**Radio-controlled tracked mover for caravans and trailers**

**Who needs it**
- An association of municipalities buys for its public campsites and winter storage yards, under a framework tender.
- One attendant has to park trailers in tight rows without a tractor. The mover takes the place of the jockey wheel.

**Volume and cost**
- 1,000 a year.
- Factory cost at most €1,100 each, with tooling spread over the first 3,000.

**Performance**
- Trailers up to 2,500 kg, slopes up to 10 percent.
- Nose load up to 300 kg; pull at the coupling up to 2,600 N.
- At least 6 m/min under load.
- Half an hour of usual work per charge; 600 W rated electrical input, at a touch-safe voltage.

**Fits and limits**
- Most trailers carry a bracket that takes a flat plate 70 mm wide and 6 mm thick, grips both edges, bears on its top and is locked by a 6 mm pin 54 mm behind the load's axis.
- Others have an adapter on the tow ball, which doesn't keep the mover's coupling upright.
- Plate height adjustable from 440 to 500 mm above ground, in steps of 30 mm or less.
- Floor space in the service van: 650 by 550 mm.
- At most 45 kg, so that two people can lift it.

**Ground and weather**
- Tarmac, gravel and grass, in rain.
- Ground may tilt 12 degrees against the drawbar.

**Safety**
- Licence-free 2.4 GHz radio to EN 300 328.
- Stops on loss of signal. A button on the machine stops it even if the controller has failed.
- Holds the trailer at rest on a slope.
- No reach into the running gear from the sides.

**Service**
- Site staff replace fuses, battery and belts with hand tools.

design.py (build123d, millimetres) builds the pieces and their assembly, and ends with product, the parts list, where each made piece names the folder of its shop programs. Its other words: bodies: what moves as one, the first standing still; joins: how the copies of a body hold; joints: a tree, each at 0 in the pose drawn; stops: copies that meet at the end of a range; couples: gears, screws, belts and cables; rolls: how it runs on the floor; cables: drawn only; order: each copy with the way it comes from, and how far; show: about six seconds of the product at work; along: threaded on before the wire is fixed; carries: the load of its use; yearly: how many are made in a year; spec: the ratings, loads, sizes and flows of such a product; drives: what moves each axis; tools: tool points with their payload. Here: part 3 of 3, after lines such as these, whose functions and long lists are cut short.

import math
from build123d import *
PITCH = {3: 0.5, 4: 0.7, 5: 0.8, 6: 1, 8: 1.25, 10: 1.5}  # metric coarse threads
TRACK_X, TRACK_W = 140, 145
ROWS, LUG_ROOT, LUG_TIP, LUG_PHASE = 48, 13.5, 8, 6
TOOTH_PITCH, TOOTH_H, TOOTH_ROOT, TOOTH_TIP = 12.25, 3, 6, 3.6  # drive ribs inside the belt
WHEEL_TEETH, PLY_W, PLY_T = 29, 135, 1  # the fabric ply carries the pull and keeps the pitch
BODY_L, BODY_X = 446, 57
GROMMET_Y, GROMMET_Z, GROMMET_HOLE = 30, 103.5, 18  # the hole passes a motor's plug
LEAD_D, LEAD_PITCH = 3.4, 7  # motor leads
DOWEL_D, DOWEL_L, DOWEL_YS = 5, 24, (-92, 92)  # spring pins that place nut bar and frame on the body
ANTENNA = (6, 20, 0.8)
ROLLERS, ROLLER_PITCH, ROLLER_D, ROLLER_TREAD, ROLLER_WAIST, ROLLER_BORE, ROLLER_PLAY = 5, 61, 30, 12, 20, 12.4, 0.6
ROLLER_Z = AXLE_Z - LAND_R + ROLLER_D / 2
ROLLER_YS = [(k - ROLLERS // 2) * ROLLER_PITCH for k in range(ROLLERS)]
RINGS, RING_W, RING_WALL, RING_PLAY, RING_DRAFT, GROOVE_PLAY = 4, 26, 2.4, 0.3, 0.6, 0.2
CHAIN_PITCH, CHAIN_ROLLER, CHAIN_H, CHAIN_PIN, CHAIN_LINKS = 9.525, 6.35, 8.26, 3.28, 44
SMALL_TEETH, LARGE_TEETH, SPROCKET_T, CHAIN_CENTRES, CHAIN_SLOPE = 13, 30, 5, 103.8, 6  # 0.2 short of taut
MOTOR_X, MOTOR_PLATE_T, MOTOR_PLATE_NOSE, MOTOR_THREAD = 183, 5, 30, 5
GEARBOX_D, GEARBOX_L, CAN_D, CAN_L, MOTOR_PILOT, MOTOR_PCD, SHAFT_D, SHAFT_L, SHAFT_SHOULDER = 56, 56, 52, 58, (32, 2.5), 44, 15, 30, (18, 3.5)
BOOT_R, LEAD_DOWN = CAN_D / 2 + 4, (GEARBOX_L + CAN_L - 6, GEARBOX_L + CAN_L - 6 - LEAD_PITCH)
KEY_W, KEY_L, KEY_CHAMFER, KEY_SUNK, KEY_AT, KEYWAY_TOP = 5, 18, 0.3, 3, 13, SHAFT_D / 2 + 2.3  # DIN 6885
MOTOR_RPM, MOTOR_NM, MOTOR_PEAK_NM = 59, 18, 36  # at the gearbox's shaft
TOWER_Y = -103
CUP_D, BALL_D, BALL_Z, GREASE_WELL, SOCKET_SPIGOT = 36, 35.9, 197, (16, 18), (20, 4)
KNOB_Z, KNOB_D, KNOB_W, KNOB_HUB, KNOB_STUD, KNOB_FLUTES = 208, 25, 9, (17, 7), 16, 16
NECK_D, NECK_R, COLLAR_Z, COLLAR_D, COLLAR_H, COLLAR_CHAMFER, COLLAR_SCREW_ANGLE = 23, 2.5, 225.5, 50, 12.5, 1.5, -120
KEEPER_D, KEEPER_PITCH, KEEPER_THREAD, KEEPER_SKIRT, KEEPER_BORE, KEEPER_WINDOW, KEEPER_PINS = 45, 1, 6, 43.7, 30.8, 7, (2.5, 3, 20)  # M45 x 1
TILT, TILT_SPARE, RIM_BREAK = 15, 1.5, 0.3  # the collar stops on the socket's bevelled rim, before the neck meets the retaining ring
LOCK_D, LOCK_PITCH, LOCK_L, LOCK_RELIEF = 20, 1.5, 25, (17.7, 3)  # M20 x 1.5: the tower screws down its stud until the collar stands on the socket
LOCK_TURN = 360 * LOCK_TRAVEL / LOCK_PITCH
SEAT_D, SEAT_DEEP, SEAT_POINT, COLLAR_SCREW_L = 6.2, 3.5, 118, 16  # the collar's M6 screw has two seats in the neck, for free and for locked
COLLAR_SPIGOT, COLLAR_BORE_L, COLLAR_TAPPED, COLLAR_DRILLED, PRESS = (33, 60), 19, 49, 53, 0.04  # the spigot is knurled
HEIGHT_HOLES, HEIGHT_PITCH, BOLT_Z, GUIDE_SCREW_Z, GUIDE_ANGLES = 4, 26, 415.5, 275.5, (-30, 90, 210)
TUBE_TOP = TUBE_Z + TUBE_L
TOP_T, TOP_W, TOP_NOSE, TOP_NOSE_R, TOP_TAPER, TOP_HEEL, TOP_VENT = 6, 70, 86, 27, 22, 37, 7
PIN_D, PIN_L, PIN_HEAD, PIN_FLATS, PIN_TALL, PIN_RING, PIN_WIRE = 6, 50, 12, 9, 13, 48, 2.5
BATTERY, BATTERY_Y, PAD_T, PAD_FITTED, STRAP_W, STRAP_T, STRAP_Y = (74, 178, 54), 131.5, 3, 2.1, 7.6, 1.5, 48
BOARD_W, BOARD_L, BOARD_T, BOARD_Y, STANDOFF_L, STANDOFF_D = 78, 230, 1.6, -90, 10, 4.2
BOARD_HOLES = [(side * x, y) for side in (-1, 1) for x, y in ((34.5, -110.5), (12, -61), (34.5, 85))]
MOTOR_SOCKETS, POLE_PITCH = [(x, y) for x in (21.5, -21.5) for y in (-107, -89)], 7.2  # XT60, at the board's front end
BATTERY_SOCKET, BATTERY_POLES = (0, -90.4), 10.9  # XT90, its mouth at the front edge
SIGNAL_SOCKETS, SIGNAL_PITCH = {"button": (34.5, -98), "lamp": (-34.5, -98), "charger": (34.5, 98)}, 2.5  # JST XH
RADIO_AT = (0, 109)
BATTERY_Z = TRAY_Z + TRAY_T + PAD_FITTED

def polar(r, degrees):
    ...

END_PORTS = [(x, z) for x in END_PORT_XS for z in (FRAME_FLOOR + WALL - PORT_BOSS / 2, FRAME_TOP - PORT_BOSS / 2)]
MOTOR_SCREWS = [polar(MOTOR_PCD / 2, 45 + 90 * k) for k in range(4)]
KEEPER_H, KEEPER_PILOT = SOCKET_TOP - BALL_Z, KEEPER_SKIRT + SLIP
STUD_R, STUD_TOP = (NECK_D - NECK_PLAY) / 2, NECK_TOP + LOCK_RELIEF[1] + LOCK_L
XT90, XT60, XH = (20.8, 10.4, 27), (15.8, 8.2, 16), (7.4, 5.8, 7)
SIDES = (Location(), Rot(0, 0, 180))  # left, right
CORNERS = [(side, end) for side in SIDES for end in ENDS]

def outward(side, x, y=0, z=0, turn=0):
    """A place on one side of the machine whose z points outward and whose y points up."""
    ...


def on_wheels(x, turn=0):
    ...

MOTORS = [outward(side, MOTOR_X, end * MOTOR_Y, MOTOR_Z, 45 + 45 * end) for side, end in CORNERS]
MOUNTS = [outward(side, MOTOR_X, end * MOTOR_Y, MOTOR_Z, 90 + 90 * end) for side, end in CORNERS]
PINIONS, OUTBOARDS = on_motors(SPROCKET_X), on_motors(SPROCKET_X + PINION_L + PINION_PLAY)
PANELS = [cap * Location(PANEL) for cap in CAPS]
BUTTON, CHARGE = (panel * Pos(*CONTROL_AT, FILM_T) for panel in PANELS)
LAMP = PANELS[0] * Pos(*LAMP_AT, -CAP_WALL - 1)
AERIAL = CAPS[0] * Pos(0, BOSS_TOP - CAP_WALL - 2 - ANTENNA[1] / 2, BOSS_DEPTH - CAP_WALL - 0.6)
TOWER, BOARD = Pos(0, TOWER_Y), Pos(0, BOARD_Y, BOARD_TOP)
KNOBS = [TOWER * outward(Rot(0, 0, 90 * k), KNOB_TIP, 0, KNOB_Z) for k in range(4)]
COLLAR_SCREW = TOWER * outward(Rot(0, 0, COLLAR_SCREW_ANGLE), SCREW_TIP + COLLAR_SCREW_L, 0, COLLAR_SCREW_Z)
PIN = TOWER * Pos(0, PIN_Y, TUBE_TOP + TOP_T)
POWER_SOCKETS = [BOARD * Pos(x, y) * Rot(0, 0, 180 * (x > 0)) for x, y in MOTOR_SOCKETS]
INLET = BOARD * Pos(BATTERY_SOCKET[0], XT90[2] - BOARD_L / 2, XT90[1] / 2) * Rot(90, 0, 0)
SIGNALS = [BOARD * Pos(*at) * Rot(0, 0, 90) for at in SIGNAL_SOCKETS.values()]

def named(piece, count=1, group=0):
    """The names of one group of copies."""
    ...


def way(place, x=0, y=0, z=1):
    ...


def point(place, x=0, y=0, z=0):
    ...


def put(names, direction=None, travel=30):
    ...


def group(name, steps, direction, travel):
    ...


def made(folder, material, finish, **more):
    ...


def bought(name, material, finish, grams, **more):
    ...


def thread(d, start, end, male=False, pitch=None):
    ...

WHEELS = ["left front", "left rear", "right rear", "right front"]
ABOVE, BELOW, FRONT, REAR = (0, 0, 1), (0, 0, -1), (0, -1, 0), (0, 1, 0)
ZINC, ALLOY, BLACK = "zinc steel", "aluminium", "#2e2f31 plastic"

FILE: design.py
GEARMOTOR = (f"planetary gear motor 56 mm, 100:1, 14.8 V DC, {MOTOR_RPM} rpm, {MOTOR_NM} N m at 10 A, sealed IP65, with flying leads and thermal cut-out, "
             f"keyed {SHAFT_D} mm k5 shaft in two ball bearings for 900 N side load, its end ground to f6")
BUTTON_NAME, SOCKET_NAME = "sealed start/stop push button M12, latching, flush, 24 V 2 A", "sealed charging socket 5.5 x 2.5, M12, 24 V 5 A"
LINCH_NAME = f"linch pin {PIN_D} x {PIN_L} with a spring ring {PIN_RING} x {PIN_WIRE}"
CHAIN_RATIO = LARGE_TEETH / SMALL_TEETH

pieces = {
    "Body": made("body", "aluminium 6063-T6", "#cfd2d2 anodised aluminium"),
    "Nut bar": made("nut_bar", "steel C45", ZINC),
    "Axle nut": made("axle_nut", "steel C45", ZINC),
    "Gasket": made("gasket", "rubber EPDM", "black rubber"),
    "End cap": made("end_cap", "ASA", BLACK),
    "Front film": made("front_film", "PC", "#d8dadb plastic"),
    "Rear film": made("rear_film", "PC", "#d8dadb plastic"),
    "Track frame": made("track_frame", "aluminium 6061-T6", ALLOY),
    "End plate": made("end_plate", "acetal (POM)", BLACK),
    "Cam shaft": made("cam_shaft", "steel C45", ZINC),
    "Cam": made("cam", "structural steel S355", ZINC),
    "Motor plate": made("motor_plate", "aluminium 5052-H32", ALLOY),
    "Bearing block": made("bearing_block", "aluminium 6061-T6", ALLOY),
    "Inner axle plate": made("inner_axle_plate", "structural steel S355", ZINC),
    "Axle plate": made("axle_plate", "structural steel S355", ZINC),
    "Roller": made("roller", "acetal (POM)", "white plastic"),
    "Roller sleeve": made("roller_sleeve", "structural steel S355", ZINC),
    "Axle": made("axle", "steel C45", "blackened steel"),
    "Axle spacer": made("axle_spacer", "aluminium 6061-T6", ALLOY),
    "Hub": made("hub", "aluminium 6061-T6", ALLOY),
    "Toothed ring": made("toothed_ring", "PA6-GF30", "white plastic"),
    "Edge ring": made("edge_ring", "acetal (POM)", "white plastic"),
    "Motor sprocket": made("motor_sprocket", "steel C45", "blackened steel"),
    "Wheel sprocket": made("wheel_sprocket", "steel C45", ZINC),
    "Wheel spacer": made("wheel_spacer", "aluminium 6061-T6", ALLOY),
    "Flange": made("flange", "aluminium 5052-H32", ALLOY),
    "Track": made("track", "rubber NR", "#2b2b2c rubber"),
    "Guide tab": made("guide_tab", "stainless spring steel 301", "stainless steel"),
    "Side cover": made("side_cover", "ASA", BLACK),
    "Foot plate": made("foot_plate", "structural steel S355", ZINC),
    "Ball socket": made("ball_socket", "structural steel S355", ZINC, threads=[thread(KEEPER_D, (0, 0, KEEPER_H), (0, 0, KEEPER_H - KEEPER_THREAD - KEEPER_PITCH), False, KEEPER_PITCH)]),
    "Retaining ring": made("retaining_ring", "alloy steel 42CrMo4", ZINC, threads=[thread(KEEPER_D, (0, 0, KEEPER_H), (0, 0, KEEPER_H - KEEPER_THREAD), True, KEEPER_PITCH)]),
    "Ball stud": made("ball_stud", "alloy steel 42CrMo4", ZINC, threads=[thread(LOCK_D, (0, 0, STUD_TOP), (0, 0, STUD_TOP - LOCK_L), True, LOCK_PITCH)]),
    "Post": made("post", "structural steel S355", ZINC),
    "Collar": made("collar", "alloy steel 42CrMo4", ZINC, threads=[thread(LOCK_D, (0, 0, COLLAR_BORE_L), (0, 0, COLLAR_TAPPED), False, LOCK_PITCH)]),
    "Outer tube": made("outer_tube", "structural steel S355", ZINC),
    "Coupling plate": made("coupling_plate", "structural steel S355", ZINC),
    "Ear": made("ear", "structural steel S355", ZINC),
    "Tray": made("tray", "aluminium 5052-H32", ALLOY),
    "Battery pad": made("battery_pad", "foam", "black foam"),
    "Control board": made("control_board", "FR4", "green plastic"),
    # Screws in metal go in with thread locker: the roller bolts at 8 N m, the axle bolts at 15 N m, the plate bolts at 20 N m.
    **{name: {"bought": size, "finish": "steel" if size.startswith("BEARING") else ZINC} for name, size in {
        "Cap screw": "TAPPING 4.2x19", "End plate screw": "TAPPING 4.2x13", "Motor screw": f"ISO10642 M{MOTOR_THREAD}x12", "Block screw": "ISO4762 M6x16", "Roller bolt": "ISO4017 M8x170",
        "Axle bolt": "ISO4017 M8x180", "Plate bolt": "ISO4017 M8x25", "Washer": "ISO7089 M8", "Cam washer": "ISO7089 M6", "Cam nut": "ISO4032 M6",
        "Outboard inner ring": "BEARING 6902", "Outboard outer ring": "BEARING 6902",
        "Bearing inner ring": "BEARING 6004", "Bearing outer ring": "BEARING 6004", "Sprocket screw": "ISO4762 M6x25", "Flange screw": "ISO10642 M4x12",
        "Tab screw": "ISO7380 M4x8", "Cover screw": "ISO7045 M4x20", "Foot screw": "ISO4026 M5x10", "Collar screw": f"ISO4026 M6x{COLLAR_SCREW_L}", "Guide screw": "ISO7380 M5x6",
        "Height bolt": "ISO4762 M10x65", "Height nut": "ISO7040 M10", "Standoff": "STANDOFF M3x10", "Board screw": "ISO7045 M3x6"}.items()},
    "Gearbox": bought(GEARMOTOR, "steel and zinc", "steel", 730, threads=[thread(MOTOR_THREAD, p, p + Vector(0, 0, -10)) for p in MOTOR_SCREWS]),
    "Motor": bought(GEARMOTOR, "zinc steel", "grey zinc steel", 570),
    "Motor shaft": bought(GEARMOTOR, "steel C45", "steel", 80),
    "Key": bought(f"parallel key DIN6885 A {KEY_W} x {KEY_W} x {KEY_L}, steel C45", "steel C45", "bright steel", 3.3),
    "Track ply": bought(f"woven endless polyester belt {PLY_W} x {PLY_T}, {2 * ROWS * TOOTH_PITCH:.0f} long, dipped for rubber, 200 N/mm", "polyester fabric", "brown fabric", 160),
    "Chain": bought(f"roller chain 06B-1, simplex, {CHAIN_LINKS} pitches, nickel-plated, dry-waxed, with connecting link", "steel", "nickel", 173),
    "Spring pin": bought(f"slotted spring pin ISO 8752 {DOWEL_D} x {DOWEL_L}, heavy duty, 17.54 kN", "spring steel", "blackened spring steel", 2.2),
    "Circlip": bought("shaft circlip DIN 471 20 x 1.2, groove 19 x 1.3", "spring steel", "blackened spring steel", 1.3, flexible=True),
    "Grommet": bought(f"push-in membrane grommet for an {GROMMET_HOLE} mm hole, 3 mm panel, pierced for two leads", "rubber EPDM", "black rubber", 2),
    "Knob": bought(f"fluted thumb knob {KNOB_D}, M6x{KNOB_STUD} steel stud with a nylon locking patch", "PA6 on steel", BLACK, 10, threads=[thread(6, (0, 0, 0), (0, 0, KNOB_STUD), True)]),
    "Linch pin": bought(LINCH_NAME, "mild steel", "copper", 15),
    "Linch ring": bought(LINCH_NAME, "spring steel", "copper", 5.5, flexible=True),
    "Power socket": bought("XT60 board socket, 2 poles, 60 A", "PA6 and brass", "yellow plastic", 3.5),
    "Power plug": bought("XT60 plug, 2 poles, 60 A", "PA6 and brass", "yellow plastic", 3.5),
    "Battery socket": bought("XT90 right-angle board socket, 2 poles, 90 A", "PA6 and brass", "yellow plastic", 9),
    "Battery plug": bought("XT90-S anti-spark plug, 2 poles, 90 A", "PA6 and brass", "yellow plastic", 9),
    "Signal socket": bought("JST XH board socket, 2 poles, 3 A", "PA6 and brass", "white plastic", 0.3),
    "Signal plug": bought("JST XH plug, 2 poles, 3 A", "PA6 and brass", "white plastic", 0.3),
    "Battery": bought("lithium polymer battery pack 4S, 14.8 V, 16 Ah, 15 C, with protection board, 80 A main fuse and thermistor", "lithium polymer cells", "blue plastic", 1440),
    "Battery strap": bought("releasable cable tie 7.6 x 370, nylon, 220 N", "PA6", "black plastic", 5, flexible=True),
    "Button body": bought(BUTTON_NAME, "stainless steel 304", "stainless steel", 5, threads=[thread(12, (0, 0, 0), (0, 0, -12), True, 0.75)]),
    "Button": bought(BUTTON_NAME, "stainless steel 304", "stainless steel", 0.8),
    "Button nut": bought(BUTTON_NAME, "nickel brass", "nickel", 1.1, threads=[thread(12, (0, 0, 0), (0, 0, 3), False, 0.75)]),
    "Status lamp": bought("LED 5 mm, flat top, green, 2 V 20 mA", "epoxy", "#56605a plastic", 0.3),
    "Antenna": bought("self-adhesive 2.4 GHz antenna 6 x 20, with U.FL lead", "FR4", "black plastic", 0.5),
    "Charging socket": bought(SOCKET_NAME, "pa6, glass-filled", "black plastic", 2.6, threads=[thread(12, (0, 0, 0), (0, 0, -14), True, 1)]),
    "Socket nut": bought(SOCKET_NAME, "nickel brass", "nickel", 1.1, threads=[thread(12, (0, 0, 0), (0, 0, 3), False, 1)]),
    "Dust cap": bought("rubber dust cap for a 5.5 mm DC socket", "rubber", "black rubber", 0.7),
}

bodies = {"chassis": ["Body-1"]}
joints, couples, drives = [], [], []
joins = [["Ball socket-1", "Foot plate-1", "weld"], ["Coupling plate-1", "Outer tube-1", "weld"], ["Ear-1", "Outer tube-1", "weld"],  # MIG fillets
         ["Collar-1", "Post-1", "press"],
         ["Cam-1", "Cam shaft-1", "glue"], ["Cam-3", "Cam shaft-2", "glue"],  # retaining compound keeps the inner cams on their flats
         *[[pin, holder, "press"] for k, pin in enumerate(named("Spring pin", 4)) for holder in ("Body-1", f"Nut bar-{k // 2 + 1}")],
         ["Front film-1", "End cap-1", "glue"], ["Rear film-1", "End cap-2", "glue"], ["Antenna-1", "End cap-1", "glue"],
         ["Status lamp-1", "End cap-1", "glue"], ["Dust cap-1", "Charging socket-1", "press"], ["Battery pad-1", "Tray-1", "glue"],
         *[[name, "Tray-1", "press"] for name in named("Standoff", len(BOARD_HOLES))],
         *[[name, "Battery-1", "tie"] for name in named("Battery strap", 2)],
         *[[name, "Body-1", "snap"] for name in named("Grommet", 4)], *[[f"Track-{n}", f"Track ply-{n}", "overmould"] for n in (1, 2)]]
for kind, count in (("Battery", 1), ("Power", len(POWER_SOCKETS)), ("Signal", len(SIGNALS))):
    for socket, plug in zip(named(kind + " socket", count), named(kind + " plug", count)):
        joins += [[socket, "Control board-1", "solder"], [plug, socket, "press"]]

for k, name in enumerate(WHEELS):
    n, wheel, motor = k + 1, name + " wheel", name + " motor"
    bodies[wheel] = [f"Hub-{n}", f"Wheel sprocket-{n}", f"Wheel spacer-{n}", f"Edge ring-{n}", f"Flange-{n}", f"Flange-{n + 4}", *named("Toothed ring", RINGS, k), *named("Bearing outer ring", 2, k),
                     *named("Sprocket screw", 4, k), *named("Flange screw", 4, k), *named("Flange screw", 4, k + 4)]
    bodies[motor] = [f"Motor shaft-{n}", f"Key-{n}", f"Motor sprocket-{n}", f"Outboard inner ring-{n}"]
    joints += [{"name": wheel, "type": "hinge", "on": "chassis", "moves": wheel, "at": point(on_wheels(TRACK_X)[k]), "axis": [1, 0, 0]},
               {"name": motor, "type": "hinge", "on": "chassis", "moves": motor, "at": point(MOTORS[k]), "axis": [1, 0, 0]}]
    couples.append({"follows": motor, "drive": wheel, "between": [f"Motor sprocket-{n}", f"Wheel sprocket-{n}"], "belt": f"Chain-{n}"})
    drives.append({"joint": wheel, "by": [f"Gearbox-{n}", f"Motor shaft-{n}"], "rated": round(0.96 * MOTOR_NM * CHAIN_RATIO), "peak": round(0.96 * MOTOR_PEAK_NM * CHAIN_RATIO),
                   "speed": round(6 * MOTOR_RPM / CHAIN_RATIO)})
    # The wheel bearings are pressed into the hub by their outer rings; the greased axle slides through them by hand, and they lie between its collar and its spacer
    joins += [[ring, f"Hub-{n}", "press"] for ring in named("Bearing outer ring", 2, k)]
    # The outboard bearing is pressed into its block on the bench; medium-strength anaerobic retaining compound keeps its inner ring from creeping on the shaft
    joins += [[f"Outboard inner ring-{n}", f"Motor shaft-{n}", "glue"], [f"Outboard outer ring-{n}", f"Bearing block-{n}", "press"]]
    bodies[f"knob {n}"] = [f"Knob-{n}"]
    joints.append({"name": f"knob {n}", "type": "screw", "on": "chassis", "moves": f"knob {n}", "at": point(KNOBS[k]), "axis": way(KNOBS[k]), "pitch": 1, "range": [0, 15 * 360], "comes_out": True})
for track, rear, front in (("Track-1", 1, 0), ("Track-2", 2, 3)):
    couples += [{"follows": WHEELS[rear] + " wheel", "drive": WHEELS[front] + " wheel", "between": list(pair), "belt": track}
                for pair in zip(named("Toothed ring", RINGS, rear), named("Toothed ring", RINGS, front))]
for n, place in enumerate([outward(side, TRACK_X, y, ROLLER_Z) for side in SIDES for y in ROLLER_YS], 1):
    bodies[f"roller {n}"] = [f"Roller-{n}"]
    joints.append({"name": f"roller {n}", "type": "hinge", "on": "chassis", "moves": f"roller {n}", "at": point(place), "axis": [1, 0, 0]})
    wheel, ring, track = ("left front wheel", "Toothed ring-2", "Track-1") if n <= ROLLERS else ("right front wheel", "Toothed ring-14", "Track-2")
    couples.append({"follows": f"roller {n}", "drive": wheel, "between": [f"Roller-{n}", ring], "belt": track})

bodies.update({"ball": ["Ball stud-1"], "post": ["Post-1", "Collar-1"], "collar screw": ["Collar screw-1"], "head": ["Outer tube-1", "Coupling plate-1", "Ear-1", *named("Guide screw", 3)],
               "height bolt": ["Height bolt-1"], "height nut": ["Height nut-1"], "pin": ["Linch pin-1"], "pin ring": ["Linch ring-1"], "button": ["Button-1"]})
NUT_OFF, BOLT_OUT, SCREW_EASED = 11 * 360, 70, 5 * 360
joints += [
    {"name": "tower", "type": "ball", "on": "chassis", "moves": "ball", "at": [0, TOWER_Y, BALL_Z], "axis": [0, 0, 1], "range": {"tilt": [-TILT, TILT], "lean": [-TILT, TILT], "turn": [-180, 180]}, "holds_by": ["Knob-1", "Ball stud-1"]},
    # Screwed down, the greased collar stands on ring and socket with the ball as its tie: the tower is rigid against the full pull, and still swivels. Screwed up, it follows uneven ground
    {"name": "tilt lock", "type": "screw", "on": "ball", "moves": "post", "at": [0, TOWER_Y, COLLAR_Z], "axis": list(BELOW), "pitch": LOCK_PITCH, "range": [0, LOCK_TURN],
     "after": {"collar screw": SCREW_EASED}, "holds_by": ["Collar screw-1", "Ball stud-1"]},
    {"name": "collar screw", "type": "screw", "on": "post", "moves": "collar screw", "at": point(COLLAR_SCREW), "axis": way(COLLAR_SCREW), "pitch": PITCH[6], "range": [0, 18 * 360], "comes_out": True},
    {"name": "height bolt", "type": "slide", "on": "post", "moves": "height bolt", "at": [0, TOWER_Y, BOLT_Z], "axis": [1, 0, 0], "range": [0, BOLT_OUT], "comes_out": True, "after": {"height nut": NUT_OFF}},
    {"name": "height nut", "type": "screw", "on": "height bolt", "moves": "height nut", "at": [0, TOWER_Y, BOLT_Z], "axis": [-1, 0, 0], "pitch": PITCH[10], "range": [0, NUT_OFF], "comes_out": True},
    # The bolt sets the height in steps of one hole, once the three guide screws are eased too
    {"name": "height", "type": "slide", "on": "post", "moves": "head", "at": [0, TOWER_Y, BOLT_Z], "axis": [0, 0, 1], "range": [-HEIGHT_PITCH, 2 * HEIGHT_PITCH], "comes_out": True,
     "after": {"height nut": NUT_OFF, "height bolt": BOLT_OUT}, "holds_by": ["Height bolt-1", "Outer tube-1"]},
    {"name": "pin", "type": "slide", "on": "head", "moves": "pin", "at": point(PIN), "axis": [0, 0, 1], "range": [0, PIN_L + 2], "comes_out": True, "after": {"pin ring": 120}, "holds_by": "hand"},
    {"name": "pin ring", "type": "hinge", "on": "pin", "moves": "pin ring", "at": point(PIN, z=PIN_TALL / 2), "axis": [1, 0, 0], "range": [0, 170], "holds_by": ["Linch ring-1", "Linch pin-1"]},
    {"name": "button", "type": "slide", "on": "chassis", "moves": "button", "at": point(BUTTON), "axis": way(BUTTON, z=-1), "range": [0, 1.5]},
]


def track_steps(s):
    """One side, from the spring pins to the cover."""
    out, inward, pair = way(outward(SIDES[s], 0)), way(outward(SIDES[1 - s], 0)), (2 * s, 2 * s + 1)
    inner_cam, outer_cam = named("Cam", 2, s)
    frame = [put([f"Track frame-{s + 1}"]), *group(f"cam shaft {s + 1}", [put([f"Cam shaft-{s + 1}"]), put([inner_cam], inward, 10)], inward, 180),
             put([outer_cam], out, 20), put([f"Cam washer-{s + 1}"], out, 15), put([f"Cam nut-{s + 1}"], out, 15)]
    for roller, sleeve in zip(named("Roller", ROLLERS, s), named("Roller sleeve", ROLLERS, s)):
        frame += [put([roller], BELOW), put([sleeve], out, 160)]
    steps = [put(named("Spring pin", 2, s), out), *group(f"frame {s + 1}", frame, out, 30), put(named("Roller bolt", ROLLERS, s), out, 180)]
    for k in pair:
        n, along = k + 1, way(MOUNTS[k], -1, 0, 0)
        drive = [put([f"Gearbox-{n}", f"Motor-{n}", f"Motor shaft-{n}"]), put([f"Key-{n}"], way(PINIONS[k], 1, 0, 0), 10), put([f"Motor plate-{n}"], out, 35), put(named("Motor screw", 4, k), out),
                 put([f"Motor sprocket-{n}"], out), *group(f"block {n}", [put([f"Bearing block-{n}"]), put([f"Outboard inner ring-{n}", f"Outboard outer ring-{n}"], inward)], out, 30),
                 put(named("Block screw", 4, k), inward)]
        # The open chain lies round the pinion as the drive slides in, and its ends are led through the end plate's windows
        steps += [*group(f"drive {n}", drive, along, 120), put([f"End plate-{n}"], along, 10), put(named("End plate screw", len(END_PORTS), k), along, 15),
                  put([f"Inner axle plate-{n}"], along, 210), put([f"Axle nut-{n}"], along, 35)]
    for k in pair:
        n = k + 1
        wheel = [put([f"Hub-{n}"]), put([f"Bearing outer ring-{2 * n - 1}", f"Bearing inner ring-{2 * n - 1}"], inward, 15), put([f"Bearing outer ring-{2 * n}", f"Bearing inner ring-{2 * n}"], out, 15),
                 put([f"Flange-{n}"], inward, 10), put(named("Flange screw", 4, k), inward), *[put([ring], out, 140) for ring in named("Toothed ring", RINGS, k)],
                 put([f"Wheel sprocket-{n}"], out, 10), put([f"Wheel spacer-{n}"], out, 10), put(named("Sprocket screw", 4, k), out), put([f"Axle-{n}"], inward, 180), put([f"Axle spacer-{n}"], out, 35)]
        steps += [*group(WHEELS[k], wheel, out, 175), put([f"Axle bolt-{n}"], out, 190), {"put": [f"Chain-{n}"], "in_place": "wound"}]  # closed with its connecting link
    track = [put([f"Track ply-{s + 1}"]), {"put": [f"Track-{s + 1}"], "in_place": "poured"}]  # the rubber is pressed and cured round the ply
    # The cams are backed off to take the track. Turned to 8 N m they pull it taut and are locked, and the axle bolts are tightened;
    # then each motor is slid until its chain has 3 of sag, and clamped by its plate bolts
    return steps + [*group(f"track {s + 1}", track, out, 170), put(named("Edge ring", 2, s), out), put(named("Flange", 2, s + 2), out), put(named("Flange screw", 8, s + 2), out),
                    put(named("Axle plate", 2, s), out, 20), put(named("Circlip", 2, s), out, 15), put(named("Washer", 4, s), out, 10), put(named("Plate bolt", 4, s), out), put(named("Guide tab", 2, s), out, 10),
                    put(named("Tab screw", 4, s), out), put([f"Side cover-{s + 1}"], out), put(named("Cover screw", 4, s), out)]


FRONT_OUT, FRONT_IN, REAR_OUT, REAR_IN = (way(panel, z=z) for panel in PANELS for z in (1, -1))
order = [
    put(["Body-1"]), put(named("Nut bar", 2), FRONT, 370),
    put(named("Grommet", 2), (1, 0, 0), 10), put(named("Grommet", 2, 1), (-1, 0, 0), 10),  # they ride on the motors' leads, and go in as each frame is offered up
    *group("foot", [put(["Foot plate-1"]), put(["Ball socket-1"], ABOVE, 10)], FRONT, 190), put(named("Foot screw", 4), ABOVE, 12),
    *track_steps(0), *track_steps(1),
    *group("electrics", [
        put(["Tray-1"]), put(named("Standoff", len(BOARD_HOLES)), BELOW, 15),
        *group("board", [put(["Control board-1"]), put(["Battery socket-1", *named("Power socket", 4), *named("Signal socket", 3)], ABOVE, 10)], ABOVE, 10), put(named("Board screw", len(BOARD_HOLES)), ABOVE, 10),
        put(["Battery pad-1"], ABOVE), put(["Battery-1"], ABOVE), {"put": named("Battery strap", 2), "in_place": "tied"}, put(["Signal plug-3"], ABOVE, 12)], REAR, BODY_L + 10),
    # Motors, button and lamp are plugged in at the open front, where the fuses are too; the battery comes last, and is the first to be pulled
    {"put": named("Power plug", 4) + named("Signal plug", 2), "path": [[0, 0, 20], [0, -55, 0]]}, put(["Battery plug-1"], FRONT, 35),
    put(["Gasket-1"], FRONT, 10), put(["Gasket-2"], REAR, 10),
    *group("front cap", [put(["End cap-1"]), put(["Front film-1"], FRONT_OUT, 15), put(["Button body-1", "Button-1"], FRONT_OUT), put(["Button nut-1"], FRONT_IN, 25),
                         put(["Status lamp-1"], FRONT_IN, 15), put(["Antenna-1"], REAR, 35)], FRONT, 60), put(named("Cap screw", 4), FRONT, 60),
    *group("rear cap", [put(["End cap-2"]), put(["Rear film-1"], REAR_OUT, 15), put(["Charging socket-1"], REAR_OUT), put(["Socket nut-1"], REAR_IN, 25), put(["Dust cap-1"], REAR_OUT, 10)], REAR, 60),
    put(named("Cap screw", 4, 1), REAR, 60),
    *group("ball", [put(["Ball stud-1"]), put(["Retaining ring-1"], ABOVE, STUD_TOP + 5)], ABOVE, 50), *[put([f"Knob-{k + 1}"], way(KNOBS[k]), 20) for k in range(4)],
    *group("post", [put(["Collar-1"]), put(["Post-1"], ABOVE, COLLAR_SPIGOT[1] + 5)], ABOVE, 50), put(["Collar screw-1"], way(COLLAR_SCREW), 20),
    *group("head", [put(["Outer tube-1"]), put(["Coupling plate-1"], ABOVE), put(["Ear-1"], REAR)], ABOVE, 180),
    put(["Height bolt-1"], (1, 0, 0), BOLT_OUT), put(["Height nut-1"], (-1, 0, 0), 20), *[put([f"Guide screw-{k + 1}"], polar(1, a), 10) for k, a in enumerate(GUIDE_ANGLES)],
    put(["Linch pin-1"], ABOVE, PIN_L + 5), {**put(["Linch ring-1"], ABOVE, 20), "turn": {"at": point(PIN, z=PIN_TALL / 2), "axis": [1, 0, 0], "angle": 150}},  # pin and ring come as one unit
]


def wire(d, colour, *stations):
    return {"d": d, "finish": colour + " rubber", "through": [["chassis", list(at), list(heading)] for at, heading in stations]}

# Supply: the pack gives 14.8 V, 20 A in usual work, 40 A at the rated pull and 80 A at the peak, through its protection and 80 A main fuse, by 10 mm2 leads to J1.
# Left rail 14.8 V, 40 A peak, fuses F1, F2 (2 x 20 A) and a shunt: bridge Q1-Q4, 35 V gate drivers U1, U2 -> relay K1 -> J2, J3 -> 2.5 mm2 pairs -> left front and left rear motor.
# Right rail, fuses F3, F4 and a shunt: bridge Q5-Q8, gate drivers U3, U4 -> relay K2 -> J4, J5 -> 2.5 mm2 pairs -> right front and right rear motor.
# The controller holds each rail to 40 A; each motor has its own thermal cut-out.
# Start/stop button, latching -> J6: it carries, from fuse F5 0.5 A, the relays' coils and the logic rail. Off, or without power, the relays part the motors from the bridges and short them.
# Logic rail 3.3 V 60 mA at the peak, from U5 (100 mA): the 2.4 GHz radio controller U6, whose antenna hangs on a coaxial lead, and the current amplifiers U7, U8. Status lamp -> J7: anode (red) on pin 2, cathode on pin 1.
# Charger 16.8 V 2 A -> rear socket -> J8 -> a diode and fuse F6 -> pack. There are no encoders; on a steep slope the caravan's handbrake holds it at rest.
cables = []
POLES = ((-1, "red"), (1, "black"))
for k, socket in enumerate((0, 1, 3, 2)):
    side, end = CORNERS[k]
    out, along = Vector(way(outward(side, 0))), Vector(way(side, 0, end, 0))
    grommet = Vector(point(side, BODY_X, end * GROMMET_Y, GROMMET_Z))
    for (pole, colour), down in zip(POLES, LEAD_DOWN):
        start = Vector(point(POWER_SOCKETS[socket], z=1.5 * XT60[2])) - out * pole * POLE_PITCH / 2
        boot = Vector(point(MOTORS[k] * Rot(0, 0, 45), BOOT_R, 0, -down))
        lane = Vector(0, 0, pole * LEAD_PITCH / 2)
        cables.append(wire(LEAD_D, colour, (start, ABOVE), (grommet - out * 8 + lane, out), (grommet + out * 6 + lane, out), (boot, along)))
for pole, colour in POLES:
    x, z, plug = pole * BATTERY_POLES / 2, BATTERY_Z + BATTERY[2] - 10, Vector(point(INLET, pole * BATTERY_POLES / 2, 0, 1.5 * XT90[2]))
    loop = [(plug + Vector(0, y, up), heading) for y, up, heading in ((60, 44, FRONT), (0, 44, FRONT), (-22, 22, BELOW), (0, 0, REAR))]  # over the board and back into the plug
    cables.append(wire(6.3, colour, ((x, BATTERY_Y - BATTERY[1] / 2 - 3, z), FRONT), *loop))
    plugs = [point(place, hand * pole * SIGNAL_PITCH / 2, 0, 1.5 * XH[2]) for place, hand in zip(SIGNALS, (1, -1, 1))]  # plus is on pin 1, but on pin 2 of the lamp's plug
    cables += [wire(1.3, colour, (plugs[0], ABOVE), (point(BUTTON, pole * 2.5, 0, -22.5), FRONT_OUT)), wire(1.3, colour, (plugs[1], ABOVE), (point(LAMP, pole * 1.25, 0, -6), FRONT_OUT)),
               wire(1.6, colour, (plugs[2], ABOVE), ((pole * SIGNAL_PITCH / 2 + 20, 70, 130), REAR), (point(CHARGE, -pole * 2.5, 0, -18.5), REAR_OUT))]
cables.append(wire(1.1, "grey", (point(BOARD, *RADIO_AT), ABOVE), ((0, BOARD_Y, 135), FRONT), (point(AERIAL, 0, -ANTENNA[1] / 4, -ANTENNA[2]), FRONT)))  # from the U.FL socket on the radio module

product = {
    "name": "Tracked caravan mover",
    "yearly": 1000,
    "pieces": pieces, "bodies": bodies, "joins": joins, "joints": joints, "couples": couples, "drives": drives, "cables": cables, "order": order,
    "stops": [{"joint": "height", "at": -HEIGHT_PITCH, "between": ["Coupling plate-1", "Post-1"]}, {"joint": "pin", "at": 0, "between": ["Linch pin-1", "Coupling plate-1"]},
              {"joint": "tilt lock", "at": LOCK_TURN, "between": ["Collar-1", "Ball socket-1"]}],
    "rolls": {"along": [0, -1, 0], "wheels": [["left front wheel", "Toothed ring-2"], ["right front wheel", "Toothed ring-14"]]},
    "tools": [{"on": "Coupling plate-1", "at": [0, TOWER_Y, TUBE_TOP + TOP_T], "payload_kg": 300}],
    "carries": [{"on": ["Coupling plate-1"], "at": [0, TOWER_Y, TUBE_TOP + TOP_T], "newtons": 2940}],  # the drawbar's bracket bears over the tube
    "show": [{"move": {"roll": 400}, "seconds": 2}, {"move": {"tower.tilt": 10}, "seconds": 0.5}, {"move": {"tower.tilt": 0, "tower.lean": 10}, "seconds": 0.5},
             {"move": {"tower.lean": 0, "collar screw": SCREW_EASED}, "seconds": 0.5}, {"move": {"tilt lock": LOCK_TURN}, "seconds": 1.5}, {"move": {"collar screw": 0}, "seconds": 0.3},
             {"move": {"roll": 0, "tower.turn": 180}, "seconds": 2}],
    "spec": {"size": [480, 550, None], "grams": 35500, "volts": 14.8, "watts": 600, "run_hours": 0.5,  # the watts are those of the rated pull, the hours those of usual work
             "loads": [{"on": "Ball socket-1", "newtons": 2600, "way": REAR}, {"on": "Coupling plate-1", "newtons": 2600, "way": REAR},
                       {"joint": "left front wheel", "newton_metres": round(MOTOR_PEAK_NM * CHAIN_RATIO)}]},
}
